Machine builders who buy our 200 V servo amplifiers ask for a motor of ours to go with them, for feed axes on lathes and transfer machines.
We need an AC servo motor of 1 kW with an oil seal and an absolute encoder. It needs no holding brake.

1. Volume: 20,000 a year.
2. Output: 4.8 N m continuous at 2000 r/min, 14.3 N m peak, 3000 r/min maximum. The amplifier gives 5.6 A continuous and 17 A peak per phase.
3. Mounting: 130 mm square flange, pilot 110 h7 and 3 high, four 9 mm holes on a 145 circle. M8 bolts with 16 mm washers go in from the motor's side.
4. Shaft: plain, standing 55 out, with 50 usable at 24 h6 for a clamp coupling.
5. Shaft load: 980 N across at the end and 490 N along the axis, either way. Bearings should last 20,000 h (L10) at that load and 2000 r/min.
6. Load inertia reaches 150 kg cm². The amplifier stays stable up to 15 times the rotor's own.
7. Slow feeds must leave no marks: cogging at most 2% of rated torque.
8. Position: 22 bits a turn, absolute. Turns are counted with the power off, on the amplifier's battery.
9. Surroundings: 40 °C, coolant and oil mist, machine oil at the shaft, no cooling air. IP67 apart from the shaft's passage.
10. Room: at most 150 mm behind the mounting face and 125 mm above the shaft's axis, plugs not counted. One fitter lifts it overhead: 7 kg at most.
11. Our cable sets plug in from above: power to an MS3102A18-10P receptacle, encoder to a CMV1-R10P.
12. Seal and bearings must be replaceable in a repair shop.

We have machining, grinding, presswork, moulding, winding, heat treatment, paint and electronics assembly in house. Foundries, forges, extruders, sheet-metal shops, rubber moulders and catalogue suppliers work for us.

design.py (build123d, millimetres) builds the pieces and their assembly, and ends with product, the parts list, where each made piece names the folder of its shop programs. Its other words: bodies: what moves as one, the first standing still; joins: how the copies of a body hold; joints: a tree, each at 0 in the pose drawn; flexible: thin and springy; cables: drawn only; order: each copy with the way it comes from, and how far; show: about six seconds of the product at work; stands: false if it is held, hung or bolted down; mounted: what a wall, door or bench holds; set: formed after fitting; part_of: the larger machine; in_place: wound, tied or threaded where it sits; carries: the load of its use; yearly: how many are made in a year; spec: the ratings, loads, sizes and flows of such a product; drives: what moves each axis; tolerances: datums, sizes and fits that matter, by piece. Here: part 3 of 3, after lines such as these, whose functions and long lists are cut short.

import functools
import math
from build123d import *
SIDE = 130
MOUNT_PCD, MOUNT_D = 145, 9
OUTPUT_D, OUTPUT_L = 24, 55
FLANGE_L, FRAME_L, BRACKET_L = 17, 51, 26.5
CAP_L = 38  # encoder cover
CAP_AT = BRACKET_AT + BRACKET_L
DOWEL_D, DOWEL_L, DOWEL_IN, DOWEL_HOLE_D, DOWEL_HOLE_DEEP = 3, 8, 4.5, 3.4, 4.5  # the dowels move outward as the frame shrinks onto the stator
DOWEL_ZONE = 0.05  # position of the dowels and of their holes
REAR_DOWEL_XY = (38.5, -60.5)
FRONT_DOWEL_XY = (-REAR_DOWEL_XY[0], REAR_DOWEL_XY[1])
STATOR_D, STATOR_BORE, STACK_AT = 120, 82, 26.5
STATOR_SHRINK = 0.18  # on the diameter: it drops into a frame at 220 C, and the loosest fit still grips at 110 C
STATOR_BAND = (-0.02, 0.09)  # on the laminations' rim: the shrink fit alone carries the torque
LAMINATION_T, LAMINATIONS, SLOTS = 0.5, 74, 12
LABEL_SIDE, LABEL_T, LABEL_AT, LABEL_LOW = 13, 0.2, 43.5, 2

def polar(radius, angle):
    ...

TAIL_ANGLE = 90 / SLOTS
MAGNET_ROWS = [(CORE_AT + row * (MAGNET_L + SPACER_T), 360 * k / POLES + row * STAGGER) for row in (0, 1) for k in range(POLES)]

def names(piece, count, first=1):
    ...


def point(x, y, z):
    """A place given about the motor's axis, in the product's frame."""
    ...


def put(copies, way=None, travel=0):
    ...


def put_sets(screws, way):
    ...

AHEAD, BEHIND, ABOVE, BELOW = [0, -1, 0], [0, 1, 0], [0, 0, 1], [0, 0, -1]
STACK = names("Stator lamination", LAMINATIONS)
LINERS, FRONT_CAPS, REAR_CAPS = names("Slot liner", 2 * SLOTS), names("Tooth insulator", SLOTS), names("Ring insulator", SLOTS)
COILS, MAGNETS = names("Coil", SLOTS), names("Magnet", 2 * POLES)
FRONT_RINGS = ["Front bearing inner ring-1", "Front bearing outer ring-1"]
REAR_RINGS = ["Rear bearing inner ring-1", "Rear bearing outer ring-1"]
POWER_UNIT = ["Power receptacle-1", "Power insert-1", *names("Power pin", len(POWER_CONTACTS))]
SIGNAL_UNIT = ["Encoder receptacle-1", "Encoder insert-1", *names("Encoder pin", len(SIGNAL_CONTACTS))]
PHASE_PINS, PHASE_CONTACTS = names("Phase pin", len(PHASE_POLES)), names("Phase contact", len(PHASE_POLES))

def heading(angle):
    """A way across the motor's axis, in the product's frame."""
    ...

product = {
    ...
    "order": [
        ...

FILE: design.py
        {"group": "stator", "steps": [
            put(STACK[0]), *[put(sheet, BEHIND, 10) for sheet in STACK[1:]],
            put(LINERS[:SLOTS], BEHIND, 45), put(LINERS[SLOTS:], BEHIND, 45), put(FRONT_CAPS, AHEAD, 15), put(REAR_CAPS, BEHIND, 15),
            {"put": COILS, "in_place": "wound"},  # the stack's hinges and the liners' flaps stand open for this; they are drawn closed
            put("@ring", BEHIND, 15)]},
        {"group": "bracket", "steps": [
            put("Rear bracket-1"), put("Bearing sleeve-1", AHEAD, 30),
            put("Box gasket-1", ABOVE, 15), put("Connector box-1", ABOVE, 20), *put_sets(names("Box screw", 4), ABOVE),
            # the receptacle comes with its four leads soldered on; plug and terminal go down through the box ahead of it
            put("Power gasket-1", ABOVE, 15), put(POWER_UNIT, ABOVE, 20),
            put(names("Power receptacle screw", 4), ABOVE, 25),  # without washers: the plug's nut runs 16 down the thread
            put("Earth terminal-1", AHEAD, 35), put("Lead clip-1", AHEAD, 35), *put_sets(["Earth screw-1", "Clip screw-1"], AHEAD),
            put("Wave washer-1", AHEAD, 40), put("Rear O-ring-1", AHEAD, 20)]},
        {"group": "seal cover", "steps": [put("Seal cover-1"), put("Oil seal-1", AHEAD, 15), put("Cover O-ring-1", BEHIND, 10)]},
        {"group": "rotor", "steps": [
            put("Shaft-1"), put("Rotor core-1", BEHIND, 85), put("Magnet spacer-1", BEHIND, 85),
            *[put(magnet, heading(angle), 15) for magnet, (_, angle) in zip(MAGNETS, MAGNET_ROWS)],
            {"put": ["Magnet band-1"], "in_place": "wound"},  # only now are the magnets magnetised, and the rotor balanced to G2.5 by drilling the core's faces
            put(REAR_RINGS, BEHIND, 40), put("Front flange-1", AHEAD, 85), put(FRONT_RINGS, AHEAD, 85), put("Circlip-1", AHEAD, 70),
            put("@seal cover", AHEAD, 70), put(names("Cover screw", 4), AHEAD, 20), put("Front O-ring-1", BEHIND, 95)]},
        {"group": "base", "steps": [put("Encoder base-1"), put(names("Board dowel", 2), BEHIND, 10)]},
        {"group": "hub", "steps": [put("Encoder hub-1"), put("Turn magnet-1", BEHIND, 10)]},
        {"group": "board", "steps": [put("Encoder board-1"), put("Board header-1", BEHIND, 10)]},
        {"group": "encoder cover", "steps": [
            put("Encoder cover-1"), put("Encoder gasket-1", ABOVE, 15), put(SIGNAL_UNIT, ABOVE, 20), put(names("Encoder receptacle screw", 4), ABOVE, 25)]},
        put("Frame-1"), put("Dowel-1", AHEAD, 15), put("Dowel-2", BEHIND, 15),
        put("@stator", BEHIND, 60),  # header downward, within 3 degrees; nothing keys into it
        put(["Phase plug-1", *PHASE_CONTACTS], heading(180), 15),
        put("@bracket", BEHIND, 40), *put_sets(names("Bracket screw", 4), BEHIND),
        put("@rotor", AHEAD, 100), *put_sets(names("Flange screw", 4), AHEAD),
        put("@base", BEHIND, 20), *put_sets(names("Base screw", 3), BEHIND),
        put("@hub", BEHIND, 20), put("Hub screw-1", BEHIND, 20),
        put("Code disc-1", BEHIND, 15),  # its tracks are centred within 0.005 under a camera while the shaft turns, and the adhesive is cured by UV
        put("@board", BEHIND, 15), put(names("Board screw", 3), BEHIND, 20),
        put("Board plug-1", BEHIND, 15),  # the angle of the poles is now measured and stored in the encoder
        put("Encoder O-ring-1", BEHIND, 35), put("@encoder cover", BEHIND, 40), *put_sets(names("Encoder cover screw", 4), BEHIND),
        put("Warning label-1", [1, 0, 0], 10), put("Rating plate-1", [-1, 0, 0], 10),
    ],
    "show": [
        {"move": {"shaft": 90}, "seconds": 0.8}, {"move": {"shaft": 180}, "seconds": 0.8},
        {"move": {"shaft": 1080}, "seconds": 2.4, "steady": True}, {"move": {"shaft": 0}, "seconds": 2},
    ],
    "tolerances": {
        "Stator lamination": {"features": [{"at": [*polar((STATOR_D + STATOR_SHRINK) / 2, TAIL_ANGLE), LAMINATION_T / 2], "size": list(STATOR_BAND)}]},
        "Frame": {"features": [{"at": [STATOR_D / 2, 0, FRAME_L / 2], "size": "H7"},
                               {"at": [*FRONT_DOWEL_XY, DOWEL_IN / 2], "position": DOWEL_ZONE}, {"at": [*REAR_DOWEL_XY, FRAME_L - DOWEL_IN / 2], "position": DOWEL_ZONE}]},
        "Front flange": {"features": [{"at": [*FRONT_DOWEL_XY, FLANGE_L - DOWEL_HOLE_DEEP / 2], "position": DOWEL_ZONE}]},
        "Rear bracket": {"features": [{"at": [*REAR_DOWEL_XY, DOWEL_HOLE_DEEP / 2], "position": DOWEL_ZONE}]},
    },
    "carries": [{"on": ["Shaft-1"], "newtons": 980}],
    "stands": False,
    "mounted": ["Front flange-1"],
    "part_of": "servo axis of a machine",
    "spec": {
        "size": [SIDE + 2 * LABEL_T, OUTPUT_L + CAP_AT + CAP_L, SIDE / 2 + 112.5], "grams": 6200, "volts": 200, "watts": 1000, "ip": 67,  # IP67 apart from the shaft's passage
        "mates": [["Front flange-1", f"PCD {MOUNT_PCD}"]],
        "loads": [
            {"on": "Shaft-1", "newtons": 980, "way": BELOW, "at": point(0, 0, -OUTPUT_L)},
            {"on": "Shaft-1", "newtons": 490, "way": BEHIND, "at": point(0, 0, -OUTPUT_L)},
            {"joint": "shaft", "newton_metres": 14.3},
        ],
    },
}
